A hire company that rents packing lines to food and drink plants wants a robot arm that packs cases and stacks pallets. We'd build about 400 a year. Hire units get hard use: several shifts a day, hosing down (so IP65), careless knocks, and a new site every few months. It has to carry 470 kg at 3150 mm from its swing axis, reach all the way round with no dead sector, and put a layer down within 0.2 mm of the last one. The load always hangs level, but it must turn to any heading. I'd like 75°/s of swing and 65°/s at the joints that lift. If the power fails, nothing may drop.

It bolts to the customer's floor plates: eight M24 in four pairs, one pair on each side, 220 mm apart and 462 mm out from the centre. Grippers fit ISO 9409-1 with a 160 mm pitch circle, eleven M12, a dowel and a 100 mm centring bore, and a 50 mm hose bundle has to pass through the middle. Supply is 400 V three-phase from a control cabinet that stands apart. Keep the arm under 2400 kg, because ordinary trucks with 160 by 60 mm forks will move it. After a knock, a technician must be able to set its angles again on site.

It's a mid-priced machine: cost counts, but a dead unit on hire costs more than a dearer part. We have turning, milling, gear cutting, grinding, sheet metal, welding, paint and an electronics bench, and the usual moulders, forges, foundries, and drive, spring and fluid power suppliers.

**Design reasoning**

**What 470 kg does at three metres**

The payload weighs 4.6 kN. I put the shoulder 500 mm ahead of the swing axis and 1045 mm up, so 2650 mm is left for the arm, and the payload alone puts 12.2 kNm on the shoulder. With the arm's own weight I estimate 20.6 kNm there and 8.2 kNm at the elbow.

The load hangs level and only turns about the vertical, so I need swing (A1), shoulder (A2), elbow (A3), a pitch joint (A5) and a turning flange (A6). A sixth axis that rolls the forearm does nothing for this job, and 60 kg of it at the wrist would add 60 × 9.81 × 1.05 = 0.6 kNm at the elbow. Parallel rods could keep the flange level without the pitch drive and save most of its 46 kg. But their joints would stand out in the hose water and in the way of knocks, so I pay for the drive. It holds the flange level as A5 = −A2 − A3.

The links are 1300 and 1050 mm, with the flange 300 mm ahead of the pitch axis. Equal links of 1175 would add 0.125 m × 5.8 kN = 0.7 kNm at the elbow, whose reducer is rated at 9.0 kNm. That would use up nearly all its margin.

**Drives that are also the bearings**

A planetary gearbox would need a separate large bearing at each joint. I buy two-stage cycloidal reducers instead: their preloaded main bearings carry the tilt, and they have little backlash, which 0.2 mm at this reach needs. Static tilt at A1 is about 20.6 + 0.5 × 12.1 = 27 kNm, against 44 rated.

A1 and A3 have 50 Nm motors, and A2 has a longer one of 62 Nm. With ratios of 231 and 241, the reducers set the continuous limits at A2 and A3: 12 and 9 kNm. A5 needs about 1.6 kNm, and its 11 Nm motor gives 11 × 231 × 0.85 = 2.2. At A6 an offset spur stage drives a hollow reducer, so a 60 mm passage stays free through flange and sleeve.

Each motor has a spring-applied brake. The shoulder's holds 100 × 231 = 23 kNm, enough even if the counterbalance has lost its pressure.

**Taking half the load off the shoulder**

20.6 kNm is far beyond the 12 kNm of A2, so the arm needs a counterbalance. A coil spring is simple, but I want a pull that falls by less than a fifth as the arm rises: 57 to 70 kN over 235 mm. Such a spring would have to be stretched by 57/13 × 235, about a metre, before it starts. A hydraulic cylinder with two gas accumulators does it in a short barrel. Its 75 mm piston and 40 mm rod leave 3160 mm², which gives those pulls at 180 and 220 bar. With the arm level the lever is 178 mm, and the cylinder gives nearly 12 kNm. Over the whole range I estimate that A2 keeps 9.6 kNm at most.

The rear pin is held at one end only: 70 kN acts 55 mm outside its boss, and a 60 mm shank of tempered 42CrMo4 sees 180 MPa. A bursting plug, a dry-side breather and a bellows protect the cylinder.

**Iron castings, and an aluminium forearm**

Base, column, link arm and wrist housing are sand castings in ductile iron. At 400 a year the patterns pay. Weldments would need long seams around hollow, curved links, and stress relief before boring. Permanent moulds for pieces this large would be too dear. The three large ones have main walls of about 22 mm, the shapes have draft, and every joint face has milling stock.

The forearm is aluminium A356 as cast. With the same walls, iron would weigh 2.6 times as much, where A3 has only 0.8 kNm to spare. Aluminium makes me careful with screws. Thirty-four M12 go deep into it at the A3 case, and at 43 kN each they hold 34 × 43 × 0.15 × 0.193 = 42 kNm by friction, against a peak of 30.7. At A5 a steel plate spreads the screw load.

Pins, gears and the tool flange are turned steel, and the gears are hobbed and hardened. Brackets and the two drum halves are laser-cut sheet.

**A full circle, with ten cables**

A fixed stop can't allow 370° of swing. So the column's stop pin pushes a trailing stop, which slides 27.5° each way in the base. At peak torque the pin takes 29.5/0.318 = 93 kN. Shoulder and elbow have polyurethane buffers on cast lugs.

The A1 motor stands on the swing axis, so the cables can't go through the middle. Five motor cables and five resolver cables run in a loop behind the drum cover. Its lower leg lies on the base's deck and its upper leg on an acetal shelf, and its bend travels half the swing. From the column, clamped conduits lead up through the link arm and over the elbow. The power socket and the resolver board sit in two cast boxes at the back of the base.

For zeroing, each joint has a capped cartridge. A dial gauge screws on it and presses a pin into a notch in the next link, so a technician can do it on site.

**Putting it together**

The A1 reducer goes on the column, and the base is screwed to it from below on an open stand. Link arm, forearm and a bench-built wrist follow, with their reducers. Then come the motors, the counterbalance, which is charged once it's pinned at both ends, the boxes and cables, the covers and the oil. Motors come off without opening a joint, that of A1 upward out of the column's well. The arm must first be secured against falling and rising, as each brake goes with its motor and the counterbalance can lift an empty arm. For that A2, A3 and A5 each need a bolt-in lock, strong enough for the bare arm and for the counterbalance's pull. Changing the A1 reducer means taking the robot off its floor plate. That stays open: the buyer must say whether a hire unit can be idle so long, and if not, the base needs openings to reach its sixteen M20.

**Checked against the brief**

- Reach: met, 500 + 1300 + 1050 + 300 = 3150 mm.
- Payload of 470 kg: met at full reach on continuous ratings at A2 and A5 if its centre hangs under the flange's axis, with 9.6 of 12 kNm and 1.6 of 2.2. The elbow is the tight one: 8.2 of 9.0 kNm isn't shown until forearm and wrist are weighed, and if it comes out over 9.0, A3 needs a bigger reducer.
- Swing: met, 84°/s, with the motor at 3234 of 3500 rpm.
- Lifting speed: A2 meets it: 65°/s takes 9.6 × 1.13/0.85 = 12.8 of its 15.6 kW, and its full 78°/s about 15.4. A3 is geared for 73°/s, but with full load at full stretch even 65°/s takes 10.9 kW from a 10.5 kW motor. It can do that only in short lifts, but A3 turns through 155°, so none lasts over 155/65 = 2.4 s. Lowering the same load takes 8.2 × 1.13 × 0.85 = 7.9 kW, and the two by turns heat the motor like √((10.9² + 7.9²)/2) = 9.5 kW, but that leaves out the starts. The heat of a whole cycle must be worked out and then tested, and A3 given a stronger motor if it's too much.
- All the way round: met, 370°.
- Level load at any heading: met wherever A2 + A3 lies between −90° and 120°. The flange turns ±350°.
- Repeatability of 0.2 mm, IP65, careless knocks and life over several shifts: to be tested.
- Power failure: met for holding, as the brakes bear 23 kNm at A2, 24 at A3 and 5 at A5, against 20.6, 8.2 and 1.6. The gripper, which isn't in the model, must hold without power too. How far a moving load sinks before they stop it is to be tested.
- Floor bolts: met, eight M24 in pairs 220 mm apart and 462 mm out. Gripper face: met, eleven M12 and a dowel on 160 mm round a 100 mm bore. Supply: met, all motors take 400 V. Hose passage: met, 60 mm.
- Mass: met, about 2150 kg.
- Forks: met for size, with two tunnels of 208 by 80 mm. Balance on the truck with the arm folded is to be tested.
- Zeroing on site: met.
- Price: not costed.

I know of other weak spots. The A1 stop pin bears a stalled drive, at 210 MPa, but whether the cast lugs bear the 120 kN of A2 and the 160 kN of A3 is still to be worked out. The stops don't absorb a crash at full speed, and must be renewed after one. At full reach the payload alone brings 0.5 × 470 × (3.15 × 1.47)² = 5.0 kJ to the A1 stop, so the stops of A1, A2 and A3 must be resized to halt full load at full speed. Longer buffers may cost some travel, but no more than 10° of A1's 370° and none where A3 is straight, or the full circle and the reach are lost. At A5 friction holds 4.3 kNm of a 6.9 kNm peak, so two dowels must carry the rest, 18 kN each, and the pressure on their slots in the aluminium must be calculated before release. The turning cable holder passes the drum's seam strips with only 6.7 mm to spare, so the drum must be rolled true. The heavy places in the castings need chills and risers, which the first pours have to prove.

The model below still has the weaker stops and no joint locks. I won't release it for building until both are put right.

design.py (build123d, millimetres) builds the pieces and their assembly, and ends with product, the parts list, where each made piece names the folder of its shop programs. Its other words: bodies: what moves as one, the first standing still; joins: how the copies of a body hold; joints: a tree, each at 0 in the pose drawn; stops: copies that meet at the end of a range; loops: pins that close a linkage; couples: gears, screws, belts and cables; followers: pushed along until they touch; springs: their two ends; order: each copy with the way it comes from, and how far; show: about six seconds of the product at work; stands: false if it is held, hung or bolted down; mounted: what a wall, door or bench holds; pushed: stays until it is moved on; bends: pressed aside as the other moves; yearly: how many are made in a year; spec: the ratings, loads, sizes and flows of such a product; drives: what moves each axis; tools: tool points with their payload; harnesses: wires and cables with their ends, holds and runs, cut to length. Part 1 of 5:

FILE: design.py
"""Five-axis palletizing and case packing robot: 470 kg at 3150 mm."""
import functools
import math
from bisect import bisect
from collections import defaultdict, namedtuple
from itertools import accumulate
from types import SimpleNamespace as Sizes

from build123d import *


def polar(r, angle, centre=(0, 0)):
    return (centre[0] + r * math.cos(math.radians(angle)), centre[1] + r * math.sin(math.radians(angle)))


def circle_of(count, pcd, first=None):
    """Evenly spaced holes; they straddle the x axis unless the first one's angle is given."""
    return [polar(pcd / 2, (180 / count if first is None else first) + 360 * k / count) for k in range(count)]


def corners(x, y):
    return [(x, y), (-x, y), (-x, -y), (x, -y)]


def pair(centre, pitch, angle):
    return [polar(side * pitch / 2, angle, centre) for side in (1, -1)]


def swung(spots, angle):
    return [polar(math.hypot(x, y), angle + math.degrees(math.atan2(y, x))) for x, y in spots]


def tight(d):
    """A ground shank that is pressed into a hole of d."""
    return d + round(0.0014 * d, 2)


# ---------------------------------------------------------------- axes
SHOULDER_OUT, SHOULDER_UP = 500, 1045
LINK_ARM, FOREARM = 1300, 1050
WRIST_OUT, FLANGE_DOWN = 300, 265
POSE = {"A1": 55, "A2": -117.5, "A3": 94, "A5": 23.5, "A6": 0}
RANGE = {"A1": (-185, 185), "A2": (-130, 20), "A3": (0, 155), "A5": (-120, 90), "A6": (-350, 350)}
SPEED = {"A1": 84, "A2": 78, "A3": 73, "A5": 97, "A6": 177}
PAYLOAD = 470

# ---------------------------------------------------------------- shop standards
DRAFT, STOCK, LEAD_IN = 1.5, 4, 1
PILOT_PLAY, PRESS, PLUG_PRESS, SEAL_OVERSIZE, LIP, DRAIN_D = 0.1, 0.04, 0.15, 0.35, 0.5, 8
PITCH = {3: 0.5, 4: 0.7, 5: 0.8, 6: 1, 8: 1.25, 10: 1.5, 12: 1.75, 16: 2, 20: 2.5, 24: 3}
CLEAR = {3: 3.4, 4: 4.5, 5: 5.5, 6: 6.6, 8: 9, 10: 11, 12: 13.5, 16: 17.5, 20: 22}
CAP_HEAD = {3: (5.5, 2.5), 4: (7, 3), 5: (8.5, 4), 6: (10, 5), 8: (13, 6), 10: (16, 8), 12: (18, 10), 16: (24, 14), 20: (30, 17)}  # ISO 4762: head and key
BUTTON_HEAD = {4: (7.6, 2.5), 6: (10.5, 4), 8: (14, 5), 10: (17.5, 6)}  # ISO 7380: head and key
WASHER = {6: (6.4, 12, 1.6), 8: (8.4, 16, 1.6)}  # ISO 7089: bore, outside and thickness
SEALING_WASHERS = {"Box": (6.7, 11, 1), "Valve": (12.7, 18, 1.5), "Gauge": (13.7, 20.6, 2), "Accumulator": (22.7, 30, 2)}  # bonded seals M6, M12, G1/4 and M22
DOWEL, SMALL_DOWEL, DOWEL_OVERSIZE = (16, 50), (6, 16), 0.012  # ISO 8734: m6, in holes reamed H7

# ---------------------------------------------------------------- cycloidal reducers; z runs from the output face to the motor
# A carrier's dowels stand at its posts, where the anvil of a press reaches its back between the crank gears.
HEAVY = Sizes(torque=12000, tilt=44000, out_d=400, body_d=460, flange_d=570, nose=10, flange=(30, 70), length=125, plate=42, disc=24, bore=50,
              pins=46, pin_r=208, pin_d=12, throw=2.6, bearing=(372, 440, 22), seal=10, module=2, sun=18, planet=90, face=22,
              journal=44, cam=64, post=(160, 36), case_bolt=16, case_spots=circle_of(24, 525),
              out_bolt=20, out_spots=circle_of(16, 310), thread=32, dowels=[(-155, 0)])
HEAVY_THROUGH = [polar(163, post + off) for post in (60, 180, 300) for off in (-16.5, -5.5, 5.5, 16.5)]  # their heads clear the crank gears by 5
A2_DOWELS = [(-135, 0)]  # inside the through screws
A3_CASE_HOLES = circle_of(36, 385, 0)
A3_CASE_DOWELS = A3_CASE_HOLES[::18]
ELBOW = Sizes(torque=9000, tilt=12700, out_d=300, body_d=350, flange_d=420, nose=12, flange=(85, 110), length=130, plate=44, disc=25, bore=50,
              pins=60, pin_r=157, pin_d=8, throw=1.6, bearing=(284, 330, 20), seal=10, module=2, sun=18, planet=72, face=22,
              journal=36, cam=54, post=(108, 34), case_bolt=12, case_spots=[at for at in A3_CASE_HOLES if at not in A3_CASE_DOWELS],
              out_bolt=16, out_spots=circle_of(24, 260), thread=28, dowels=[])
PITCHER = Sizes(torque=2800, tilt=7000, out_d=190, body_d=230, flange_d=290, nose=8, flange=(35, 55), length=95, plate=40, disc=15, bore=30,
                pins=46, pin_r=100, pin_d=6, throw=1.3, bearing=(178, 214, 16), seal=8, module=1, sun=18, planet=90, face=14,
                journal=22, cam=34, post=(68, 22), case_bolt=10, case_spots=circle_of(16, 262),
                out_bolt=16, out_spots=[polar(60, end + off) for end in (0, 180) for off in (-30, 0, 30)], thread=28, dowels=[polar(72, angle) for angle in (55, -55)])
HOLLOW = Sizes(torque=980, tilt=2450, out_d=168, body_d=200, flange_d=240, nose=2, flange=(2, 57), length=75, plate=27, disc=12, bore=72,
               pins=56, pin_r=90, pin_d=4.5, throw=1, bearing=(158, 188, 13), seal=8, module=1.25, sun=66, planet=42, face=10,
               journal=14, cam=20, post=(64, 20), case_bolt=8, case_spots=circle_of(16, 222),
               out_bolt=10, out_spots=circle_of(12, 128), thread=16, dowels=[])
CRANK_ANGLES, JOURNAL_DEPTH, GEAR_GAP = (0, 120, 240), 9, 2
DOWEL_OUT, DOWEL_SLOT = 22, 18  # of a carrier's face; the length of a dowel's slot in the casting
A1_DRAIN, OIL_WAY_D, A1_DRAIN_RING = (0, -155), 12, 14  # through the A1 carrier, and the bore of its O-ring
A6_DRAIN_ANGLE, A6_DRAIN_Z = 135, 12.5  # in the A6 case, between seal and bearing
SPUR_MODULE, SPUR_PINION, SPUR_WHEEL, SPUR_FACE = 2, 28, 76, 16  # the offset stage of A6
BACKLASH = 0.08  # of the module, off each gear

# ---------------------------------------------------------------- servo motors, IEC 60072 flanges FF215 and FF130; z runs from the flange to the back
BIG = Sizes(name="Main", side=192, length=390, pilot=180, pcd=215, bolt=12, flange=18, waist=(60, 240), stator=(118, 176), stack=(47, 251), front=(50, 90, 20),
            back=(35, 72, 17), spline=24, collar=34, seat=24, power_d=44, sockets=((10, 266), (-10, 318)), cap=(352, 116), draw=(8, 80),
            rated=50, rpm=2000, fastest=3500, peak=150, brake=100, amps=18)
LONG = Sizes(**{**vars(BIG), "name": "Shoulder", "length": 460, "waist": (60, 310), "stack": (47, 321), "sockets": ((10, 336), (-10, 388)), "cap": (422, 116),
                "rated": 62, "rpm": 2400, "amps": 24.5})  # the same frame with a stack that is a third longer, for A2
SMALL = Sizes(name="Wrist", side=126, length=255, pilot=110, pcd=130, bolt=8, flange=12, waist=(46, 146), stator=(70, 108), stack=(38, 153), front=(35, 62, 14),
              back=(20, 47, 14), spline=18, collar=26, seat=16, power_d=27, sockets=((-20, 200), (20, 200)), cap=(219, 120), draw=(5, 50),
              rated=11, rpm=3000, fastest=4500, peak=35, brake=22, amps=7)
MOTOR_PILOT, SPLINE_MODULE, ORING_CORD = 10, 1.25, 3
COLLAR_LONG, HOB_RUN_OUT, SPLINE_LONG, SEAT_LONG, SEAT_PLAY = 12, 12, 22, 16, 0.01  # a pinion's shank, from the mouth of the hollow shaft inward
MOTOR_AT = {"A1": 205, "A2": 205, "A3": 210, "A5": 147, "A6": 147}  # flange, from the reducer's output face
MOTOR_SCREWS = {"A1": 40, "A2": 40, "A3": 50, "A5": 25, "A6": 25}
A6_MOTOR_ANGLE, A6_MOTOR_OFF = 80, SPUR_MODULE * (SPUR_PINION + SPUR_WHEEL) / 2

# ---------------------------------------------------------------- output faces of the reducers
A1_FACE = 490  # above the floor
A2_FACE, A3_FACE, A5_FACE = 165, 260, 85  # to the robot's right of its middle plane
FLANGE_THICK = 18
A6_FACE = FLANGE_THICK - FLANGE_DOWN

# ---------------------------------------------------------------- conduit holders and stops
WIDE_HOLDER = Sizes(name="Wide conduit holder", bore=56, outer=74, long=32, high=42, ears=96, foot=12, bolt=6, screw=18)
SLIM_HOLDER = Sizes(name="Slim conduit holder", bore=28.5, outer=40, long=20, high=27, ears=56, foot=8, bolt=6, screw=18)
LOW_HOLDER = Sizes(**{**vars(WIDE_HOLDER), "name": "Low conduit holder", "outer": 64, "long": 26, "high": 34, "ears": 84, "bolt": 8, "screw": 25})  # under the counterbalance
MIDDLE_HOLDER = Sizes(**{**vars(SLIM_HOLDER), "name": "Middle conduit holder", "bore": 36.5, "outer": 46, "high": 30})
TALL_HOLDER = Sizes(**{**vars(SLIM_HOLDER), "name": "Tall conduit holder", "high": 85})  # stands the conduit off the forearm's head
HANGER_PITCH, HANGER_LONG = 32, 24
LOOP_CLAMP = Sizes(**{**vars(WIDE_HOLDER), "name": "Loop conduit holder", "bore": 58.5, "high": 48})
MOUTH_GUIDE = Sizes(name="Conduit guide", bore=110, outer=128, long=32, high=130)  # the conduit swings freely in it
INLINE_PITCH = 52  # these two have their ears along the conduit
BUFFER = Sizes(name="Stop buffer", wide=50, high=70, long=40)  # polyurethane on a steel plate; a stalled drive presses it with less than 50 MPa
DOG_BUFFER = Sizes(name="Trailing stop buffer", wide=35, high=70, long=50)
BUFFER_SCREWS, BUFFER_PLATE, BUFFER_WELL = pair((0, 0), 30, 90), 6, 11
CAM_TIP = 108  # the cams end level with the A2 notch, and the link arm stands on them to be milled
OVERTRAVEL, STOP_DRAFT = 1.5, 2  # the buffers stand this many degrees beyond the controller's range
# Cams on the link arm meet the buffers of A2 and A3, on lugs that are cast with column and forearm: with 120 and 160 kN, when a drive stalls with its load behind it.
# r, z: the buffers' middle line; faces: the angles of the cam faces that look clockwise and counter-clockwise; rim, tail: where a wedge runs out;
# lead: the cam faces are set back from their radii, which turns the thrust into the hub
A2_STOP = Sizes(r=325, z=141, faces=(-116, 56), lead=0, rim=278, tail=42)  # two wedges, and one lug behind the link arm
A3_STOP = Sizes(r=245, z=140, faces=(107, 163), lead=70, rim=208, tail=40)  # one cam between two wedges
STOP_MARGIN, STOP_CREST, STOP_GUSSET = 4, 24, 32  # metal beside a buffer; a wedge's length at its full size, and its depth behind the parting
PLUG_THREAD, PLUG_PITCH = 18, 1.5
OIL_PLUG, SMALL_PLUG = Sizes(d=PLUG_THREAD, pitch=PLUG_PITCH, long=12, head=23, high=4, key=8), Sizes(d=10, pitch=1, long=8, head=14, high=3, key=5)  # DIN 908

# ---------------------------------------------------------------- zeroing: a dial gauge presses each cartridge's pin into a notch in the next link
ZEROING_POSE = {"A1": -20, "A2": -70, "A3": 120, "A5": -45, "A6": 0}
REACH = {"Long": 111.2, "Middle": 92, "Short": 48}  # from a cartridge's seat to the face with the notch
CARTRIDGE = Sizes(thread=16, stud=16, flats=19, hexagon=6, high=15, nose_pitch=1, stem=13, short=12, room=9.2, guide=10)
FEELER = Sizes(d=6, body=9, tip=2, gap=3, stroke=6, groove=4, clip=(9, 0.7))  # DIN 6799 4
FEELER_SPRING = Sizes(wire=0.6, outer=8.4, coils=7, free=26, fitted=20)
NOTCH_D = 8

# ---------------------------------------------------------------- base; x is its heading
FOOT_R, FOOT_LIFT, FOOT_RIM, DECK, DECK_THICK = 497, 12, 34, 145, 22
PAD_OUT, PAD_HALF, PAD_HIGH, POCKET_HALF = 500, 176, 32, 148
ANCHORS = corners(462, 110) + corners(110, 462)
ANCHOR_BUSH_D, ANCHOR_SEAT = 36, 30
FORK_AT, FORK_WIDE, FORK_HIGH, FORK_Z, FORK_WALL = 287, 208, 80, 84, 15
DRUM_R, DRUM_T, DRUM_FOOT, DRUM_TOP, DRUM_SCREW_Z = 435, 4, 148, 577, 161
RIM_TOP, RIM_WALL = 175, 15
BASE_DRAINS, BONDING_AT = corners(346, 125), (-474, 0)  # the cabinet's 16 mm2 bonding conductor goes under an M8 screw
NECK_R, NECK_WALL, NECK_TOP, NECK_PLATE, NECK_HOLE = 342, 22, 496, 46, 258
DRUM_SCREWS = {"front": (-80, 0, 80), "rear": (-80, -36, 36, 80)}
SEAM_SCREW_Z, SEAM_SCREW_OFF, SEAM_GAP = (360, 550), 14, 1
NOTCH_HALF, NOTCH_TOP = 31, 436  # degrees and height of the opening for the boxes
DOG_R, DOG_WIDE, DOG_DEEP, DOG_HALF, DOG_SWING = 305, 44, 20, 18, 27.5  # trailing stop; the last two in degrees
DOG_BUFFER_R, DOG_BUFFER_ANGLE = 308, 11  # the middle of the buffer on each side of its tooth
KEEPER_R, KEEPER_WIDE, KEEPER_HALF, KEEPER_T, KEEPER_SCREWS = 273, 38, 22, 10, [polar(270, a) for a in range(-18, 19, 9)]
LOOP_R, LOOP_START, LOOP_END, LOOP_LEG = 389, 135, 100, 133  # the A1 cable loop: radius, its holders' angles on base and column, its lower leg
LOOP_LEG_R = 383  # of its legs, and of the holder that turns with the column past the drum's seam strips
SHELF = Sizes(r=367, wide=118, half=52, angle=143, thick=8, bevel=4, seat=484)  # carries the loop's upper leg where its bend never comes
SHELF_RECESS, SHELF_SCREWS = (326, 38, 61), [polar(322, a) for a in range(-48, 49, 24)]
DRAIN_FLAT, DRAIN_Z = 339, 471  # the plug that drains A1, in the neck's side
BRACKET_T, BRACKET_OUT, BRACKET_HALF, BRACKET_TOP = 6, 520, 215, 430
BRACKET_SCREWS = [(-385, y) for y in (-55, 0, 55)]
BOX_W, BOX_H, BOX_D, BOX_WALL, BOX_FLOOR, BOX_Y, BOX_Z = 200, 220, 130, 7, 12, 108, 315
BOX_ENTRY, BOX_ENTRY_D, BOX_POST, LID_T = (-50, -58), 50, 20, 4  # the cables pass beside the floor bolts
GASKET_T, LID_GAP = 2.5, WASHER[6][2]  # washers between box and lid stop the foam at a squeeze of 36 %
EARTH_AT, EARTH_BOSS = (62, -42), 22
LID_SCREWS, BOX_SCREWS = corners(BOX_W / 2 - 11, BOX_H / 2 - 11), [(-55, 60), (55, 60), (-55, -5), (55, -70)]
BOARD_W, BOARD_H, BOARD_T, BOARD_UP, STANDOFF = 160, 100, 1.6, 28, 10
BOARD_HOLES = [(x, y) for x in (-75, 0, 75) for y in (-45, 45)]
POWER_CUTOUT, POWER_SCREWS = (112, 36), corners(65, 16)  # heavy-duty housing, size 24B
POWER_SOCKET_AT, DATA_SOCKET_AT, POWER_BUNDLE, DATA_BUNDLE = (0, 55), (20, -66), 34.5, 18.5

# ---------------------------------------------------------------- rotating column
TABLE_R, TABLE_UNDER, TABLE_TOP, TABLE_SEAT = 435, 580, 603, 606
COLUMN_PARTING, COLUMN_WALL, TRUNK_HALF, WEB_HALF = -60, 22, 150, 92
TRUNK_SIDE = [(-355, 590, 0), (329, 590, 0), (712, 875, 0), (600, 1230, 0), (400, 1264, 0), (0, 1085, 30), (-25, 968, 30), (-470, 968, 35), (-470, 800, 80)]
TRUNK_ROOM = [(-344, 625, 15), (318, 612, 15), (520, 770, 0), (400, 1235, 0), (135, 1115, 0), (135, 1200, 0), (-320, 1200, 0), (-320, 942, 8), (-444, 942, 20), (-444, 806, 50)]
PLUG_NOTCH = [(-225, 1000), (-195, 915, 30), (-75, 915, 30), (-45, 1000)]  # in the far wall
REAR_PIVOT, REAR_BOSS_D, REAR_BOSS_OUT = (-400, 868), 112, 300
A2_HOUSING = [(290, -99), (291, -60), (250, -18), (224, 30), (200, 96)]  # radius and y
A2_RIB = [polar(280, 44), (*polar(322, 19), 60), (*polar(314, -12), 200), polar(280, -36)]  # down the front of the housing, into the trunk
A2_RIB_FACES = (88, 30)
LIFT_LUG, LIFT_LUG_END, LIFT_EYE, LIFT_EYE_D = (28, 90), 36, (6, 1306), 22  # behind the flange's crown
A2_GAUGE, A1_GAUGE = (305, 42), (0, -44)  # radius and angle; on the far pad
A1_STOP_R, A1_PIN_D, A1_PIN_LONG, A1_PIN_DEEP = 318, 60, 150, 69
TABLE_PAD_R = 382
WELL_DRAIN_D, REAR_DRAIN, FRONT_DRAIN = 16, (-305, 632), (316, 620)  # at the lowest points of the motor well
CABLE_SLOT, CABLE_SLOT_WIDE = ((-133, 360), (-232, 312)), 66
GUARD_T, GUARD_HOLE, RING_ANGLE, GUARD_SCREWS = 6, (-472, 690), 100, [(-362, 700), (-334, 662)]
GUARD_OUTLINE = [(-304, 644), (-344, 722), (-470, 775), (-525, 768), (-545, 690), (-500, 612)]
WALL_HOLDER = (-40, 800)  # on the far wall

# ---------------------------------------------------------------- link arm; x along it, z to the robot's right
ARM_WALL, ARM_CROWN, ARM_EDGE, ARM_PARTING = 22, 1000, 26, 185
ARM_PLAN = [(-200, 246, 276), (-54, 242, 276), (40, 226, 270), (200, 191, 236), (450, 168, 183), (720, 150, 162), (960, 150, 161), (1150, 168, 178)]  # x, half width outside and inside
ARM_SIDE = [(-240, 172, 442), (-20, 172, 447), (200, 178, 449), (420, 220, 450), (640, 237, 450), (860, 238, 447), (1080, 237, 432), (1300, 236, 397), (1520, 236, 346)]  # x, inner and outer face
ARM_DISC_R, ARM_DISC_IN, ARM_DISC_OUT = 280, 140, 212
HEAD_R, HEAD_IN, RECESS_R, RECESS_FLOOR = 178, 250, 156, 306
RECESS_STEPS = ((108, 298), (65, 288))
LUG, LUG_R, LUG_GAP, BALANCER_PLANE = (-54, 170), 74, 66, 355
MOUTH = [(-34, 36), (11, -50), (23, -125), (12, -215), (-45, -275)]
ROD_WAY = [(-185, 194), (65, 194, 120), (65, 398, 30), (-185, 398)]  # x and z, through the rear wall, which runs out on the disc in a long radius
ROD_WAY_BEAD, BEAD_LEAN = [(-40, 234), (90, 210, 200), (260, 200), (260, 260), (-40, 290)], 7.5  # doubles that wall's edge on the inside, and leans with it
GROOVE_FROM, GROOVE_TO, GROOVE_DEEP, GROOVE_R = 255, 925, 11, 110
ARM_PAD, LOW_PAD, HIGH_PAD = (74, 144), (182, 438), (986, 443)  # size; x and face of each
HANGER_FACE, PAD_AS_CAST = 416, 453
A3_CAM_FOOT = 192  # from here up the cam is as wide as its ear
A3_EAR, A3_EAR_ROOT = (238, 306), (168, 24)  # under the A3 cam: its levels; radius of its root, and degrees beyond the cam's faces
MOUTH_HOLDER, MOUTH_HEADING = (-42, -4), -15
HEAD_WINDOW, HEAD_WINDOW_AT = (150, 88), (-10, 359)  # passes a hand with the upper hanger

# ---------------------------------------------------------------- forearm; x along it, z to the robot's right
FORE_WALL, FORE_PARTING, FORE_ROOT_R, FORE_HEAD_R = 20, 105, 216, 160
FORE_ROWS = [(-216, -216, 216, -56, 146, (6, 4)), (20, -215, 215, -56, 146, (6, 4)), (160, -176, 200, -52, 148, (6, 4)), (350, -106, 178, -26, 158, (5.5, 4)),
             (600, -86, 165, 16, 176, (5, 4)), (850, -126, 163, 52, 186, (3.8, 4)), (1030, -166, 162, 60, 186, (2.9, 5)), (1210, -166, 162, 60, 186, (2.6, 5))]  # x, y from and to, z from and to, fullness
FORE_HEAD_IN, OVAL_LONG, OVAL_WIDE, OVAL_FLOOR = 62, 172, 108, 115
CORE_HOLES, CORE_HOLE_D = ((330, 22, -22), (720, 22, 42)), 70  # x, y and seat
FORE_HOLDERS = [((507, 88), 172, -22), ((905, 36), 189, -4)]  # place, seat, heading of the conduit
FORE_BOSSES = [((560, 30), 177), ((572, 128), 175), ((866, 92), 187), ((860, -16), 189)]
FORE_PAD, FORE_PAD_SIZE, FORE_PAD_FACE, FORE_PAD_HOLE = (308, 62), (84, 128), 162, (330, 108)
ELBOW_HOLDER, ELBOW_HEADING, ELBOW_SCREWS = (232, 214), -48, [(281, 108), (281, 84)]
A3_GAUGE, A5_GAUGE, A5_GAUGE_LUG = (286, -37), (172, 9), (84, 122)  # radius and angle about their axes
PRESSURE_PLATE_T = 20
FORE_GATE, FORE_GATE_SIZE, FORE_GATE_FACE = (258, 25), (44, 170), -50  # the pad that takes the sprue, and that the casting lies on to be milled
A3_WELL_R, A3_CASE_THREAD, A3_MOTOR_THREAD = 184, 38, 35  # the A3 motor stands in a well; threads in the aluminium are about three diameters deep
A5_PLUGS = [(polar(118, 15, (FOREARM, 0)), 150), (polar(112, -87, (FOREARM, 0)), 150)]  # blind, as A5 is filled from the wrist housing

# ---------------------------------------------------------------- wrist; from A5, x forward and z up
HUB_R, A6_HOUSING_R, A6_LOBE_R = 150, 130, 86
WRIST_NECK = [(-20, -150), (-14, -188), (40, -172), (112, -174), (120, -189), (162, -189), (170, -180), (250, -186), (250, -104), (198, -92), (178, -40), (186, 20), (130, 24)]
WRIST_PAD, WRIST_PAD_SIZE, WRIST_PAD_FACE = (284, -145), (84, 84), 132
WRIST_HOLDER, WRIST_SCREWS, WRIST_HEADING = (230, -100), [(254, -122), (254, -152)], 20
WRIST_TIES = [(12, -166), (130, -140)]
A6_LEVEL_PLUG, WRIST_PAD_HOLES = (306, -146), [(284, -118), (312, -118), (284, -168)]
A6_OIL_WAY_D, A6_OIL_WAY_TILT, A6_OIL_WAY_DROP = 6, 20, 4.5  # it climbs from the level plug, so that the oil stands 10 up the 16 mm teeth of wheel and pinion
POST = Sizes(wide=64, thick=22, high=30, axis=16, angle=-40, screws=pair((0, 0), 32, 0), dowels=pair((0, 0), 51, 0), slot=7, well=12)  # holds the A6 cartridge on top of the wrist
SLEEVE_NOTCH_SHORT = 1.5  # the notch in the thin sleeve is this much shallower than the others
FLANGE_D, FLANGE_PCD, FLANGE_PILOT, PASSAGE = 200, 160, 100, 60  # ISO 9409-1-160-11-M12
FLANGE_SPIGOT, SLEEVE_D, SLEEVE_SEAL, WHEEL_BEARING = (90, 5), 65, (80, 8), (75, 95, 10)
WHEEL_AT = 101  # the centre gear's wheel, above the output face
BEARING_RELIEF, BEARING_FLOAT = (89, 1.5), 0.5  # the outer rings slide into H7 pockets, whose floors bear on them only and leave this end float

# ---------------------------------------------------------------- counterbalance; z runs from the rear pivot to the rod eye
PIVOT_BEARING = (50, 80, 40)
REAR_EYE = Sizes(d=144, wide=58, shoulder=9, neck=95, neck_wide=90, thread=36)
ROD_EYE = Sizes(d=116, wide=44, shoulder=4, neck=92, neck_wide=60, thread=30)
EYE_THREAD_LONG, FINE = 34, 2
BARREL_D, BARREL_BORE, BARREL_FROM, BARREL_TO, BARREL_THREAD = 100, 75, 107, 514, 80
BARREL_SEATS, SEAT_STEP = (92, 90), 31  # stepped, so that the manifold's ports pass clear over the first O-ring
MANIFOLD_FROM, MANIFOLD_LONG, MANIFOLD_HALF, MANIFOLD_WIDE, MANIFOLD_HUB, PORT_AT, PORT_D = 445, 70, 168, 60, 128, 468, 12
GLAND_D, GLAND_FLATS, GLAND_LONG, ROD_D, PISTON_AT, PISTON_LONG, PISTON_THREAD = 130, 115, 24, 40, 212, 45, 30
VESSEL_D, VESSEL_LONG, VESSEL_OFF, VESSEL_THREAD = 152, 245, 135, 22
VESSEL_SEAM, VESSEL_BEAD = 152, (8, 1)  # the girth weld: from the port, and its width and height
GAUGE_OFF, BLEED_OFF, VALVE_OFF = 102, 141, (-80, -108)
CAP_D, CAP_T, CAP_FLOOR, CAP_SCREWS = 110, 12, 420, circle_of(6, 82)
REAR_CAP_D, REAR_PIN_D, REAR_PIN_DEEP, CORED_UNDER = 72, 60, 130, 6
ROD_PIN_HEAD, SPACER_D, SPACER_FLOOR, EYE_FLOAT = 60, 58, 314, 0.5  # the rod eye floats between two machined faces


# ================================================================ features
# A Seat is a milled round or oblong pocket from top down to floor, with an island if that is given; a Flat is a milled
# rectangle; Holes are drilled. All lie on a side: a plane whose z points at the spindle.
Seat = namedtuple("Seat", "name d top floor spots fit island long angle", defaults=([(0, 0)], False, 0, 0, 0))
Flat = namedtuple("Flat", "name size top floor spots corner", defaults=(10,))
Holes = namedtuple("Holes", "name d top deep spots kind pitch", defaults=("drilled", None))  # drilled, blind, pointed, flat, bored, reamed, reamed blind, notch, tapped, tapped through
UP = (Align.CENTER, Align.CENTER, Align.MIN)
DOWN = (Align.CENTER, Align.CENTER, Align.MAX)
ABOVE, BELOW = Plane.XY, Plane((0, 0, 0), (1, 0, 0), (0, 0, -1))
RIGHT, LEFT = Plane.XZ, Plane((0, 0, 0), (1, 0, 0), (0, 1, 0))


def flipped(spots):
    return [(x, -y) for x, y in spots]


def pitch_of(holes):
    return holes.pitch or PITCH[holes.d]


def cut_features(side, features):
    """Cuts the seats, flats and holes of one side into the part that is being built."""
    tools = []
    for f in features:
        if isinstance(f, Holes):
            steps = [(f.d / 2, 0), (f.d / 2, -f.deep)]
            if f.kind == "tapped":
                core = (f.d - pitch_of(f)) / 2
                steps += [(core, -f.deep), (core, -f.deep - 3 * pitch_of(f))]
            if f.kind == "bored":
                steps[:1] = [(f.d / 2 + LEAD_IN, 0), (f.d / 2, -LEAD_IN)]
            if f.kind == "notch":
                steps[:1] = [(NOTCH_D / 2 + 0.5, 0.5), (f.d / 2, (f.d - NOTCH_D) / 2)]
            tool, z = turned([(0, steps[0][1]), *steps, (0, steps[-1][1] - 0.3 * f.d * (f.kind == "pointed"))]), f.top
        elif isinstance(f, Flat):
            tool, z = pad(*f.size, f.corner, 0, f.top - f.floor, 0), f.floor
        elif f.long:
            tool, z = oblong(f.long, f.d, f.top - f.floor, f.angle), f.floor
        else:
            mouth = [(f.d / 2, f.top - LEAD_IN), (f.d / 2 + LEAD_IN, f.top)] if f.fit else [(f.d / 2, f.top)]
            tool, z = turned([(f.island / 2, f.floor), (f.d / 2, f.floor), *mouth, (f.island / 2, f.top)]), 0
        tools += [side.location * Pos(x, y, z) * tool.solid() for x, y in f.spots]
    add(tools, mode=Mode.SUBTRACT)


def outline(points, plane=Plane.XY):
    """A sketch through (x, y) or (x, y, corner radius)."""
    with BuildSketch() as sketch:
        with BuildLine():
            Polyline(*[p[:2] for p in points], close=True)
        make_face()
        for p in points:
            if len(p) > 2 and p[2]:
                fillet(sketch.vertices().sort_by_distance((*p[:2], 0))[0], p[2])
    face = sketch.face()
    return plane * (face if face.normal_at().Z > 0 else -face)


def turned(profile):
    """A body of revolution about z through (radius, z) or (radius, z, corner radius)."""
    with BuildPart() as part:
        revolve(outline(profile, Plane.XZ), Axis.Z)
    return part.part


def ring(bore, outer, z0, z1):
    return turned([(bore / 2, z0), (outer / 2, z0), (outer / 2, z1), (bore / 2, z1)])


def boss(d, root, face, at=(0, 0), draft=3):
    """A drafted round boss, d across at its face."""
    wider = abs(face - root) * math.tan(math.radians(draft))
    return Pos(*at) * turned([(0, root), (d / 2 + wider, root), (d / 2, face), (0, face)])


def pad(long, wide, corner, root, face, draft=3):
    """A drafted pad with round corners, of this size at its face."""
    wider = abs(face - root) * math.tan(math.radians(draft))
    with BuildPart() as part:
        with BuildSketch(Plane.XY.offset(root)):
            RectangleRounded(long + 2 * wider, wide + 2 * wider, corner + wider)
        if draft:
            with BuildSketch(Plane.XY.offset(face)):
                RectangleRounded(long, wide, corner)
            loft(ruled=True)
        else:
            extrude(amount=face - root)
    return part.part


def oblong(long, wide, high, angle=0, taper=0):
    with BuildPart() as part:
        with BuildSketch():
            SlotOverall(long, wide, rotation=angle)
        extrude(amount=high, taper=taper)
    return part.part


def arc_slot(radius, wide, half, z0, z1, angle=0):
    """A curved slot with round ends whose centres lie half degrees to each side of angle."""
    with BuildPart() as part:
        with BuildSketch(Plane.XY.offset(z0)):
            with BuildLine():
                for r in (radius - wide / 2, radius + wide / 2):
                    ThreePointArc(polar(r, angle - half), polar(r, angle), polar(r, angle + half))
                for way in (1, -1):
                    end = angle + way * half
                    ThreePointArc(polar(radius - wide / 2, end), polar(wide / 2, end + way * 90, polar(radius, end)), polar(radius + wide / 2, end))
            make_face()
        extrude(amount=z1 - z0)
    return part.part


def toothed(module, teeth, z0, z1, turn=0, grow=0):
    """Involute teeth of 20 degrees, one of them at the angle turn; grow makes the mating hollow."""
    pitch_r = module * teeth / 2
    base, root, tip = pitch_r * math.cos(math.radians(20)), pitch_r - 1.25 * module + grow, pitch_r + module + grow

    def half(r):
        slope = math.acos(min(base / r, 1))
        thick = (math.pi / 2 - BACKLASH) * module + grow
        return math.degrees(thick / (2 * pitch_r) + math.tan(math.radians(20)) - math.radians(20) - math.tan(slope) + slope)

    start = max(base, root)
    flank, edges = (start, (start + tip) / 2, tip), []
    for k in range(teeth):
        middle = turn + 360 * k / teeth
        for way in (-1, 1):
            edges.append(Edge.make_three_point_arc(*[polar(r, middle + way * half(r)) for r in flank]))
            if start > root:
                edges.append(Edge.make_line(polar(root, middle + way * half(start)), polar(start, middle + way * half(start))))
        edges.append(Edge.make_line(polar(tip, middle - half(tip)), polar(tip, middle + half(tip))))
        edges.append(Edge.make_line(polar(root, middle + half(start)), polar(root, middle + 360 / teeth - half(start))))
    return Solid.extrude(Plane.XY.offset(z0) * Face(Wire(edges)), (0, 0, z1 - z0))


def section(x, y0, y1, z0, z1, n, mid, slope):
    """A cast section at x, widest at the parting mid; n is how full it is above and below."""
    y, half, edges = (y0 + y1) / 2, (y1 - y0) / 2, []
    for high, power in zip((z1 - mid, z0 - mid), n):
        lean = min(slope * abs(high), 0.6 * half)
        turns = [k * math.pi / 400 for k in range(401)]
        rise = [abs(math.sin(t)) ** (2 / power) if 0 < k < 400 else 0 for k, t in enumerate(turns)]
        fine = [Vector(x, y + (half - lean * r) * math.copysign(abs(math.cos(t)) ** (2 / power), math.cos(t)), mid + high * r) for t, r in zip(turns, rise)]
        run = [0, *accumulate((b - a).length for a, b in zip(fine, fine[1:]))]
        spots = [(bisect(run, s := run[-1] * k / 12) - 1, s) for k in range(1, 12)]
        points = [fine[0], *(fine[i] + (fine[i + 1] - fine[i]) * ((s - run[i]) / (run[i + 1] - run[i])) for i, s in spots), fine[-1]]
        ways = [Vector(0, -lean, way * high).normalized() * (run[-1] / 12) for way in (1, -1)]
        edges.append(Edge.make_spline(points, ways, parameters=list(range(13)), scale=False))
    return Wire(edges)


def round_end(row, depth, domed):
    """Rows that close an end over depth, as a dome or as a barrel about z."""
    x, y0, y1, z0, z1, n, mid = row
    y, rows = (y0 + y1) / 2, []
    for f in (0.12, 0.2, 0.3, 0.4, 0.5, 0.6, 0.7, 0.8, 0.87, 0.93, 0.97, 0.99, 1):
        barrel = 1 - (1 - f) ** 4 * 1.3
        rows.append((x + depth * (1 - math.sqrt(1 - f * f)), y + (y0 - y) * f, y + (y1 - y) * f,
                     mid + (z0 - mid) * barrel, mid + (z1 - mid) * (f ** 0.8 if domed else barrel), n, mid))
    return rows


def lofted(rows, count=36):
    """A smooth solid along x through rows (x, y0, y1, z0, z1, n, mid), resampled at even steps."""
    flat = [(*r[:5], *r[5], r[6]) for r in rows]
    steps = [math.hypot(b[0] - a[0], max(abs(v - u) for u, v in zip(a[1:5], b[1:5]))) for a, b in zip(flat, flat[1:])]
    rates = [[(v - u) / h for u, v in zip(a, b)] for a, b, h in zip(flat, flat[1:], steps)]
    slopes = [rates[0], *([2 * p * q / (p + q) if p * q > 0 else 0 for p, q in zip(a, b)] for a, b in zip(rates, rates[1:])), rates[-1]]
    even = []
    for i in range(count):
        s, k = i * sum(steps) / (count - 1), 0
        while k < len(steps) - 1 and s > steps[k]:
            s, k = s - steps[k], k + 1
        t, h = s / steps[k], steps[k]
        r = [(1 + 2 * t) * (1 - t) ** 2 * a + t * (1 - t) ** 2 * h * p + t * t * (3 - 2 * t) * b + t * t * (t - 1) * h * q
             for a, b, p, q in zip(flat[k], flat[k + 1], slopes[k], slopes[k + 1])]
        even.append((*r[:5], (r[5], r[6]), r[7]))
    near = [(even[max(k - 1, 0)], even[min(k + 1, count - 1)]) for k in range(count)]
    steep = [min(math.hypot(1, max(abs(b[1] - a[1]), abs(b[2] - a[2])) / (b[0] - a[0])), 3) for a, b in near]
    return Solid.make_loft([section(*r, math.tan(math.radians(2.5 * DRAFT)) * s) for r, s in zip(even, steep)])


def motor_seat(motor, face, at=(0, 0), turn=0, deep=0):
    """Pilot and tapped holes for a motor's flange."""
    spots = [polar(motor.pcd / 2, turn + a, at) for a in (45, 135, 225, 315)]
    return [Seat("motor pilot", motor.pilot, face, face - MOTOR_PILOT - 1, [at], True),
            Holes("motor screws", motor.bolt, face, deep or 2 * motor.bolt + 1, spots, "tapped")]


def dowel_slots(spots, face, out=DOWEL_OUT, at=(0, 0)):
    """They point at the reducer's axis: its pilot centres it, and its dowels only clock it"""
    return [Seat("dowel slot", DOWEL[0], face, face - out - 1, [(at[0] + x, at[1] + y)], long=DOWEL_SLOT, angle=math.degrees(math.atan2(y, x))) for x, y in spots]


def cartridge_hole(seat, thick, at):
    return Holes("zeroing cartridge", CARTRIDGE.thread, seat, thick, [at], "tapped through")


def notch(face, at=(0, 0)):
    return Holes("zeroing notch", FEELER.tip, face, 6, [at], "notch")


def stop_ends(s, travel):
    """Where cams that travel between two angles meet their buffers, and the way they turn there."""
    return [(face + end(travel) + way * OVERTRAVEL, way) for face, end, way in zip(s.faces, (min, max), (-1, 1))]


def buffer_seats(s, ends):
    """The drafted faces that carry two buffers; z looks at the cam."""
    return [Plane(Rot(0, 0, angle) * Pos(s.r, 0, s.z) * Rot(way * (90 - STOP_DRAFT), 0, 0) * Pos(0, 0, s.lead - BUFFER.long)) for angle, way in ends]


def buffer_holes(seats):
    return [(seat, [Holes("buffer screws", 6, 0, 14, BUFFER_SCREWS, "tapped")]) for seat in seats]


def stop_face(s, foot, behind):
    """Inner and outer edge of a drafted face at its foot, and how far it lies there from the plane in which cam and buffer meet."""
    draft = math.radians(STOP_DRAFT)
    return s.r - BUFFER.wide / 2 - STOP_MARGIN, s.r + BUFFER.wide / 2 + STOP_MARGIN, behind / math.cos(draft) - abs(s.z - foot) * math.tan(draft)


def stop_wedge(s, angle, way, foot, ledge, top, behind=0, gusset=0):
    """Rises from a parting at foot, and runs out the way given; beyond ledge it leaves room for the reducer's flange."""
    (inner, outer, face), up = stop_face(s, foot, behind), math.copysign(1, top - foot)
    root, tail = s.rim - 30, polar(s.rim, s.tail)
    plan = outline([(root, face), (outer, face), (outer, face + STOP_CREST, 20), tail, polar(root, s.tail)], Plane.XY.offset(foot))
    with BuildPart() as wedge:
        extrude(plan if up > 0 else -plan, abs(top - foot), taper=STOP_DRAFT)
        add(boss(2 * inner, top, ledge, draft=STOP_DRAFT), mode=Mode.SUBTRACT)
        extrude(outline([(face + STOP_CREST, top), (tail[1], ledge - up * 20), (tail[1], top)], Plane.YZ), 2 * outer, both=True, mode=Mode.SUBTRACT)
        if gusset:
            extrude(-plan, gusset, taper=STOP_DRAFT)
            add(turned([(0, foot - gusset), (root, foot - gusset), (outer + 30, foot), (outer + 30, foot - 2 * gusset), (0, foot - 2 * gusset)]), mode=Mode.SUBTRACT)
        if way < 0:
            mirror(about=Plane.XZ, mode=Mode.REPLACE)
    return Rot(0, 0, angle) * wedge.part


def stop_sector(s, first, last, foot, top, behind=0):
    """A drafted block with a face at each of two angles."""
    inner, outer, face = stop_face(s, foot, behind)
    plan = outline(swung([(inner - 14, face), (outer, face)], first) + swung([(outer, -face), (inner - 14, -face)], last), Plane.XY.offset(foot))
    with BuildPart() as sector:
        extrude(plan if top > foot else -plan, abs(top - foot), taper=STOP_DRAFT)
        add(boss(2 * inner, top, foot, draft=STOP_DRAFT), mode=Mode.SUBTRACT)
    return sector.part


# ================================================================ base
QUARTERS = (0, 90, 180, 270)
LOOP_HOLDER = polar(LOOP_R, LOOP_START)
DOG_GROOVE_HALF = DOG_HALF + DOG_SWING
BASE_SIDES = [
    (BELOW, [Flat("foot pads", (150, 380), STOCK, 0, [(-440, 0), (440, 0)]), Flat("foot pads", (380, 150), STOCK, 0, [(0, -440), (0, 440)]),
             Holes("anchor holes", ANCHOR_BUSH_D, 0, PAD_HIGH + 2, ANCHORS, "bored")]),
    (ABOVE, [Seat("top face", 2 * NECK_R + 10, NECK_TOP + STOCK, NECK_TOP, island=NECK_HOLE - 20),
             Seat("A1 pilot", HEAVY.out_d, NECK_TOP, A1_FACE, fit=True, island=NECK_HOLE - 20),
             Flat("drain flat", (140, 22), NECK_TOP, DRAIN_Z - 15, [(0, -DRAIN_FLAT - 11)]),
             Holes("A1 output screws", CLEAR[20], A1_FACE, 42, HEAVY.out_spots), *dowel_slots(HEAVY.dowels, A1_FACE),
             Holes("oil drain", OIL_WAY_D, A1_FACE, A1_FACE - DRAIN_Z, [A1_DRAIN], "blind")])]
BASE_BACK_FACES = [(BELOW, [Seat("anchor seats", 50, -ANCHOR_SEAT, -ANCHOR_SEAT - 5, ANCHORS)]),
                   (ABOVE, [Seat("screw seats", 344, NECK_TOP - NECK_PLATE + 2, NECK_TOP - NECK_PLATE - 6)])]
DRUM_ANGLES = [*DRUM_SCREWS["front"], *[180 + a for a in DRUM_SCREWS["rear"]]]


def radial(angle, r, z):
    """A plane on an upright cylinder, looking outward."""
    return Plane((*polar(r, angle), z), (*polar(1, angle + 90), 0), (*polar(1, angle), 0))


NEAR_PAD, FAR_PAD = (Plane(Pos(0, way * TABLE_PAD_R, TABLE_SEAT) * Rot(-way * DRAFT, 0, 0)) for way in (-1, 1))  # on the column's table
DRAIN_SIDE = radial(-90, DRAIN_FLAT, DRAIN_Z)
BASE_FIRST = [(ABOVE, [Holes("drain holes", DRAIN_D, DECK, DECK_THICK + 2, BASE_DRAINS)])]
BASE_JIG = [(ABOVE, [Holes("bracket screws", 10, RIM_TOP, 18, BRACKET_SCREWS, "tapped"),
                     Holes("holder screws", 8, RIM_TOP, 16, pair(LOOP_HOLDER, INLINE_PITCH, LOOP_START + 90), "tapped"),
                     Holes("keeper screws", 10, NECK_TOP - KEEPER_T, 18, KEEPER_SCREWS, "tapped"),
                     Holes("shelf screws", 8, SHELF.seat, 15, swung(SHELF_SCREWS, SHELF.angle), "tapped"),
                     Holes("bonding screw", 8, PAD_HIGH, 16, [BONDING_AT], "tapped")]),
            (DRAIN_SIDE, [Holes("oil drain", 16, 0, DRAIN_FLAT + A1_DRAIN[1] + OIL_WAY_D / 2 + 1, [(0, 0)], "pointed"),
                          Holes("drain plug", PLUG_THREAD, 0, 15, [(0, 0)], "tapped", PLUG_PITCH)]),
            (Plane(Rot(0, 0, ZEROING_POSE["A1"]) * FAR_PAD.location), [notch(-REACH["Long"], A1_GAUGE)]),
            *[(radial(a, DRUM_R - DRUM_T, DRUM_SCREW_Z), [Holes("drum screw", 6, 0, RIM_WALL + 2, [(0, 0)], "tapped through")]) for a in DRUM_ANGLES]]


@functools.cache
def base_skin():
    rim = DRUM_R - DRUM_T
    with BuildPart() as pockets:
        for a in QUARTERS:
            add(Rot(0, 0, a) * Pos(PAD_OUT, 0) * pad(200, 2 * POCKET_HALF, 45, DECK + 5, PAD_HIGH))
        add(boss(2 * DRUM_R, 0, DECK + 10, draft=1.2), mode=Mode.SUBTRACT)
    with BuildPart() as skin:
        add(turned([(0, FOOT_LIFT), (FOOT_R, FOOT_LIFT), (FOOT_R - 1, FOOT_RIM, 16), (DRUM_R + 6, DECK, 6), (rim, DECK), (rim - 0.6, RIM_TOP),
                    (rim - RIM_WALL + 1, RIM_TOP), (rim - RIM_WALL, DECK, 6), (NECK_R + 8, DECK, 8), (NECK_R, NECK_TOP + STOCK), (0, NECK_TOP + STOCK)]))
        for a in QUARTERS:
            ribs = [outline([(330, -half), (out, -half, 30), (out, half, 30), (330, half)], Plane.XY.offset(z))
                    for z, out, half in ((FOOT_LIFT, PAD_OUT, PAD_HALF), (PAD_HIGH + 4, PAD_OUT - 1, PAD_HALF - 1), (DECK - 6, 404, PAD_HALF - 8))]
            add(Rot(0, 0, a) * Solid.make_loft([r.outer_wire() for r in ribs], ruled=True))
            add(Rot(0, 0, a) * Pos(PAD_OUT - 57, 0) * pad(110, 2 * POCKET_HALF + 10, 20, FOOT_LIFT, -STOCK))
        add(pockets.part, mode=Mode.SUBTRACT)
        add(Pos(-361, 0) * pad(78, 180, 12, DECK - 5, RIM_TOP))  # seat of the box bracket
        add(Rot(0, 0, LOOP_START) * Pos(LOOP_R - 8, 0) * pad(86, 80, 6, DECK - 5, RIM_TOP))  # seat of the loop holder
    return skin.part


def fork_tunnels(wall=0, long=1100):
    with BuildPart() as tunnels:
        with BuildSketch(Plane.YZ):
            with Locations((FORK_AT, FORK_Z), (-FORK_AT, FORK_Z)):
                RectangleRounded(FORK_WIDE + 2 * wall, FORK_HIGH + 2 * wall, 14 + wall)
        extrude(amount=long / 2, both=True)
    return tunnels.part


@functools.cache
def base_room():
    inside, roof = NECK_R - NECK_WALL, NECK_TOP - NECK_PLATE
    with BuildPart() as room:
        add(turned([(0, -40), (384, -40), (384, PAD_HIGH, 8), (412, PAD_HIGH, 10), (410, DECK - DECK_THICK, 15), (inside + 8, DECK - DECK_THICK, 8),
                    (inside + 8, DECK), (0, DECK)]))
        Box(2 * FOOT_R, 2 * (FORK_AT - FORK_WIDE / 2 - FORK_WALL), 2 * NECK_TOP, mode=Mode.INTERSECT)
        add(turned([(0, DECK), (inside + 8, DECK), (inside, roof, 25), (NECK_HOLE / 2, roof), (NECK_HOLE / 2 - 3, NECK_TOP + 50), (0, NECK_TOP + 50)]))
    return room.part


@functools.cache
def base_casting():
    with BuildPart() as casting:
        add(base_skin())
        add(base_room(), mode=Mode.SUBTRACT)
        add(fork_tunnels(), mode=Mode.SUBTRACT)
    return casting.part


def make_base():
    with BuildPart() as base:
        add(base_casting())
        for side, features in BASE_FIRST + BASE_SIDES + BASE_BACK_FACES + BASE_JIG:
            cut_features(side, features)
        add(arc_slot(DOG_R, DOG_WIDE, DOG_GROOVE_HALF, NECK_TOP - DOG_DEEP, NECK_TOP), mode=Mode.SUBTRACT)
        add(arc_slot(KEEPER_R, KEEPER_WIDE, KEEPER_HALF, NECK_TOP - KEEPER_T, NECK_TOP), mode=Mode.SUBTRACT)
        add(arc_slot(*SHELF_RECESS, SHELF.seat, NECK_TOP, SHELF.angle), mode=Mode.SUBTRACT)
    return base.part


# ================================================================ rotating column
SHOULDER = (SHOULDER_OUT, SHOULDER_UP)
A1_SEAT, A1_MOTOR = A1_FACE + HEAVY.flange[1], A1_FACE + MOTOR_AT["A1"]

A2_SEAT, A2_MOTOR = A2_FACE - HEAVY.flange[1], MOTOR_AT["A2"] - A2_FACE
HEAVY_SPIGOT, HEAVY_ROOM_D, HEAVY_ROOM = HEAVY.length - HEAVY.flange[1] + 2, 414, 92
SHOULDER_RIGHT, SHOULDER_LEFT = (Plane((SHOULDER_OUT, 0, SHOULDER_UP), (1, 0, 0), (0, way, 0)) for way in (-1, 1))
A2_SCREW_SEAT, A2_CARTRIDGE_LUG, GUARD_FACE = -50, A2_SEAT - 2, TRUNK_HALF + 2
A2_PLUGS, A1_PLUGS, A1_MOTOR_FACE = [(0, 128), (0, -128)], [(120, 0), (-120, 0)], (272, 250)
UNDER_HOLDER = polar(LOOP_LEG_R, LOOP_END)
A1_CEILING, A1_SCREW_BOSS = A1_MOTOR - 33, 30  # the motor's plate is as thick as the cone that feeds it, with a boss under each screw
A1_LEAD_IN = 60  # degrees from the motor face, for the O-ring
A2_ENDS = stop_ends(A2_STOP, [-end for end in RANGE["A2"]])
A2_BUFFERS = [Plane(SHOULDER_RIGHT.location * seat.location) for seat in buffer_seats(A2_STOP, A2_ENDS)]
GUARD_PAD = tuple(sum(v) / 2 for v in zip(*GUARD_SCREWS))
SLOT_RUN = Vector(*CABLE_SLOT[1]) - Vector(*CABLE_SLOT[0])
COLUMN_SIDES = [
    (BELOW, [Seat("A1 face", HEAVY.flange_d + 40, STOCK + 2 - A1_SEAT, -A1_SEAT, island=HEAVY.body_d - 20),
             Seat("A1 boss", HEAVY.flange_d + 40, -A1_SEAT, -TABLE_UNDER, island=HEAVY.flange_d),
             Seat("stop pin seat", A1_PIN_D + 4, 10 - TABLE_UNDER, -TABLE_UNDER, [(-A1_STOP_R, 0)]),
             Seat("table underside", 2 * TABLE_R + 44, STOCK + 1 - TABLE_UNDER, -TABLE_UNDER, island=2 * TABLE_R - 30),
             Seat("holder seat", 56, 2 * STOCK - TABLE_UNDER, -TABLE_UNDER, flipped([UNDER_HOLDER]), long=100, angle=-LOOP_END - 90),
             Seat("table rim", 2 * TABLE_R + 40, -TABLE_UNDER, -TABLE_TOP - 4, island=2 * TABLE_R),
             Seat("A1 pilot", HEAVY.body_d, -A1_SEAT, -A1_SEAT - HEAVY_SPIGOT, fit=True, island=HEAVY_ROOM_D - 10),
             Seat("A1 motor pilot", BIG.pilot, -A1_SEAT - HEAVY_ROOM + 2, -A1_MOTOR - STOCK - 1, fit=True, island=BIG.pilot - 44),
             Seat("cable slot", CABLE_SLOT_WIDE, 2 * STOCK - TABLE_UNDER, -TABLE_TOP - 8, flipped([tuple(sum(v) / 2 for v in zip(*CABLE_SLOT))]),
                  long=SLOT_RUN.length + CABLE_SLOT_WIDE, angle=-math.degrees(math.atan2(SLOT_RUN.Y, SLOT_RUN.X))),
             Holes("A1 case screws", 16, -A1_SEAT, 28, HEAVY.case_spots, "tapped"),
             Holes("oil plugs", PLUG_THREAD, -A1_CEILING, A1_MOTOR + STOCK - A1_CEILING, A1_PLUGS, "tapped through", PLUG_PITCH),
             Holes("stop pin", A1_PIN_D, -TABLE_UNDER, A1_PIN_DEEP, [(-A1_STOP_R, 0)], "bored"),
             Holes("holder screws", 8, -TABLE_UNDER, 14, flipped(pair(UNDER_HOLDER, INLINE_PITCH, LOOP_END + 90)), "tapped")]),
    (SHOULDER_RIGHT, [Seat("A2 face", 2 * A2_HOUSING[0][0] + 3, A2_SEAT + STOCK + 1, A2_SEAT, island=HEAVY.body_d - 30),
                      Seat("A2 pilot", HEAVY.body_d, A2_SEAT, A2_SEAT - HEAVY_SPIGOT, fit=True, island=HEAVY_ROOM_D - 10)]),
    (RIGHT, [Seat("pivot face", REAR_BOSS_D + 10, REAR_BOSS_OUT + STOCK, REAR_BOSS_OUT, [REAR_PIVOT]),
             Holes("pivot pin", REAR_PIN_D, REAR_BOSS_OUT, REAR_PIN_DEEP + 4, [REAR_PIVOT], "bored")]),
    (SHOULDER_LEFT, [Seat("A2 motor face", 304, A2_MOTOR + STOCK + 1, A2_MOTOR, island=90), *motor_seat(BIG, A2_MOTOR),
                     Holes("A2 screw seats", 26, WEB_HALF + 10, WEB_HALF + 10 - A2_SCREW_SEAT, HEAVY.case_spots, "flat"),
                     Holes("A2 case screws", CLEAR[16], A2_SCREW_SEAT, A2_SEAT + A2_SCREW_SEAT, HEAVY.case_spots),
                     Holes("oil plugs", PLUG_THREAD, A2_MOTOR, A2_MOTOR + A2_SEAT - HEAVY_ROOM, A2_PLUGS, "tapped through", PLUG_PITCH)])]
COLUMN_JIG = [(ABOVE, motor_seat(BIG, A1_MOTOR)[1:]),
              (NEAR_PAD, [Holes("holder screws", 8, 0, 16, pair((0, 0), LOW_HOLDER.ears, 90), "tapped")]),
              (FAR_PAD, [cartridge_hole(0, TABLE_SEAT - TABLE_UNDER + 10, A1_GAUGE)]),
              (SHOULDER_LEFT, [cartridge_hole(COLUMN_PARTING, A2_CARTRIDGE_LUG + COLUMN_PARTING, *flipped([polar(*A2_GAUGE)]))]),
              *buffer_holes(A2_BUFFERS),
              *[(side, [Holes("well drain", WELL_DRAIN_D, face + 10, COLUMN_WALL + 30, [at])])
                for side, face, at in zip((RIGHT, LEFT, LEFT), (TRUNK_HALF, TRUNK_HALF, WEB_HALF), (REAR_DRAIN, *flipped([REAR_DRAIN, FRONT_DRAIN])))],
              (Plane.YZ.offset(SHOULDER_OUT), [Holes("lifting eye", LIFT_EYE_D, LIFT_LUG[0] / 2 + 2, LIFT_LUG[0] + 4, [LIFT_EYE])]),
              (RIGHT, [Holes("guard screws", 10, GUARD_FACE, COLUMN_WALL + 2, GUARD_SCREWS, "tapped through")]),
              (LEFT, [Holes("guard screws", 10, GUARD_FACE, COLUMN_WALL + 2, flipped(GUARD_SCREWS), "tapped through"),
                      Holes("holder screws", 6, GUARD_FACE, 12, flipped(pair(WALL_HOLDER, MIDDLE_HOLDER.ears, 90)), "tapped")])]


def trunk_plan(wall):
    """The trunk seen from above: a box round the A1 motor that narrows to a web under the shoulder."""
    half = [(-520, TRUNK_HALF - wall), (84 - wall * 0.4, TRUNK_HALF - wall, 90 - wall), (150 - wall * 0.4, WEB_HALF - wall, 40 + wall), (800, WEB_HALF - wall)]
    return Solid.extrude(outline(half + [(x, -y, *r) for x, y, *r in half[::-1]], Plane.XY.offset(500)), (0, 0, 900))


@functools.cache
def column_trunk():
    side = outline(TRUNK_SIDE, Plane.XZ.offset(-COLUMN_PARTING))
    with BuildPart() as trunk:
        extrude(side, TRUNK_HALF, taper=DRAFT)
        extrude(-side, 2 * TRUNK_HALF, taper=DRAFT)
        add(trunk_plan(0), mode=Mode.INTERSECT)
        flanks = [e for f in trunk.faces() if abs(f.normal_at().Y) > 0.5 for e in f.edges()]
        rims = [e for e in flanks if sum(e.is_same(o) for o in flanks) == 1]
        fillet([e for e in rims if e.center().Z > TABLE_TOP and (e.center().X < 380 or e.center().Z < 880)], 20)
    return trunk.part


@functools.cache
def column_skin():
    (flange_r, flange_y), (back_r, back_y) = A2_HOUSING[0], A2_HOUSING[-1]
    table = turned([(0, A1_SEAT - STOCK - 7), (HEAVY.flange_d / 2 + STOCK, A1_SEAT - STOCK), (HEAVY.flange_d / 2 + STOCK, TABLE_UNDER - 2 * STOCK),
                    (TABLE_R + STOCK, TABLE_UNDER - STOCK), (TABLE_R + STOCK, TABLE_TOP - 1), (322, TABLE_TOP + 2, 60), (236, 672, 80), (175, 696, 50), (140, 740), (0, 740)])
    joined = table + column_trunk()
    with BuildPart() as skin:
        add(joined.fillet(18, new_edges(table, column_trunk(), combined=joined)))
        add(SHOULDER_LEFT * turned([(0, flange_y), *A2_HOUSING[:-1], (back_r, back_y, 12), (0, back_y)]))
        add(SHOULDER_LEFT * (Pos(0, 1 + LIFT_LUG[1] / 2 - flange_r) * pad(*LIFT_LUG, 6, COLUMN_PARTING, LIFT_LUG_END, DRAFT)))
        add(RIGHT * boss(REAR_BOSS_D, TRUNK_HALF - 25, REAR_BOSS_OUT + STOCK, REAR_PIVOT, 2))
        rib = outline([(0, 0), *A2_RIB], SHOULDER_RIGHT.offset(-COLUMN_PARTING))
        for side, face in zip((rib, -rib), A2_RIB_FACES):
            extrude(side, abs(face + COLUMN_PARTING), taper=3)
        add(SHOULDER_RIGHT * stop_sector(A2_STOP, A2_ENDS[1][0], A2_ENDS[0][0], WEB_HALF - 4, A2_STOP.z + BUFFER.high / 2, BUFFER.long))
        add(SHOULDER_RIGHT * (Pos(*polar(*A2_GAUGE)) * Rot(0, 0, 40) * Pos(-10, 0) * pad(48, 30, 12, -COLUMN_PARTING, A2_CARTRIDGE_LUG)))
        for way, side in ((-1, NEAR_PAD), (1, FAR_PAD)):
            extrude(outline([(-20, -way * 80), (20, -way * 80), (15, way * 50, 6), (-15, way * 50, 6)], side), -10)
        add(RIGHT * boss(80, TRUNK_HALF - 22, GUARD_FACE, GUARD_PAD))
        add(LEFT * boss(80, TRUNK_HALF - 22, GUARD_FACE, *flipped([GUARD_PAD])))
        add(LEFT * boss(80, TRUNK_HALF - 10, GUARD_FACE, *flipped([WALL_HOLDER])))
        extrude(-outline(PLUG_NOTCH, Plane.XZ.offset(COLUMN_WALL + 4 - TRUNK_HALF)), 40, taper=-3, mode=Mode.SUBTRACT)
        add(SHOULDER_RIGHT * reducer_room(A2_SEAT), mode=Mode.SUBTRACT)
        add(SHOULDER_LEFT * turned([(0, A2_MOTOR + STOCK), (173, A2_MOTOR + STOCK, 10), (177, back_y + 5), (0, back_y + 5)]), mode=Mode.SUBTRACT)
        add(SHOULDER_LEFT * (Pos(*polar(216, 52), 16) * oblong(210, 40, 90, -36, -3)), mode=Mode.SUBTRACT)
        add(SHOULDER_LEFT * boss(110, A2_MOTOR + 10, -10), mode=Mode.SUBTRACT)
    return skin.part


def reducer_room(face):
    """The cast hollow behind a heavy reducer, for its spigot and spur gears"""
    spigot, floor = HEAVY.body_d / 2 - STOCK, face - HEAVY_SPIGOT + STOCK
    return turned([(0, face + 20), (spigot + 1, face + 20), (spigot - 2, floor), (HEAVY_ROOM_D / 2 + 2, floor),
                   (HEAVY_ROOM_D / 2, face - HEAVY_ROOM, 8), (0, face - HEAVY_ROOM)])


@functools.cache
def column_room():
    with BuildPart() as room:
        extrude(outline(TRUNK_ROOM, Plane.XZ), TRUNK_HALF, both=True)
        add(trunk_plan(COLUMN_WALL), mode=Mode.INTERSECT)
        add(turned([(0, 600), (300, 600), (215, A1_MOTOR + STOCK, 40), (0, A1_MOTOR + STOCK)]), mode=Mode.SUBTRACT)
        add(SHOULDER_LEFT * turned([(0, -100), (348, -100), (348, -56), (276, -56), (234, 0), (212, 30), (197, 100), (0, 100)]), mode=Mode.SUBTRACT)
        add(boss(A1_PIN_D + 36, TABLE_TOP, TABLE_UNDER + A1_PIN_DEEP + 8, (-A1_STOP_R, 0)), mode=Mode.SUBTRACT)
        add(RIGHT * boss(190, TRUNK_HALF, TRUNK_HALF - 40, REAR_PIVOT, 20), mode=Mode.SUBTRACT)  # ties the pivot's boss into roof, back and floor
        add(RIGHT * boss(REAR_PIN_D - CORED_UNDER, 100, REAR_BOSS_OUT + 40, REAR_PIVOT, 0))
    return room.solids().sort_by(SortBy.VOLUME)[-1]


@functools.cache
def a1_room():
    with BuildPart() as room:
        add(BELOW * reducer_room(-A1_SEAT))
        add(turned([(0, 600), (276, 601, 7), (204, A1_SEAT + HEAVY_ROOM, 20), (175, A1_CEILING, 20), (0, A1_CEILING)]))
        add([boss(A1_SCREW_BOSS, A1_CEILING + 1, A1_SEAT + HEAVY_ROOM, at) for at in circle_of(4, BIG.pcd, 45)], mode=Mode.SUBTRACT)
        add(ring(0, BIG.pilot - 2 * STOCK, A1_SEAT, A1_MOTOR + STOCK))
    return room.part


@functools.cache
def column_casting():
    with BuildPart() as casting:
        add(column_skin())
        add(column_room(), mode=Mode.SUBTRACT)
        add(a1_room(), mode=Mode.SUBTRACT)
    return casting.part
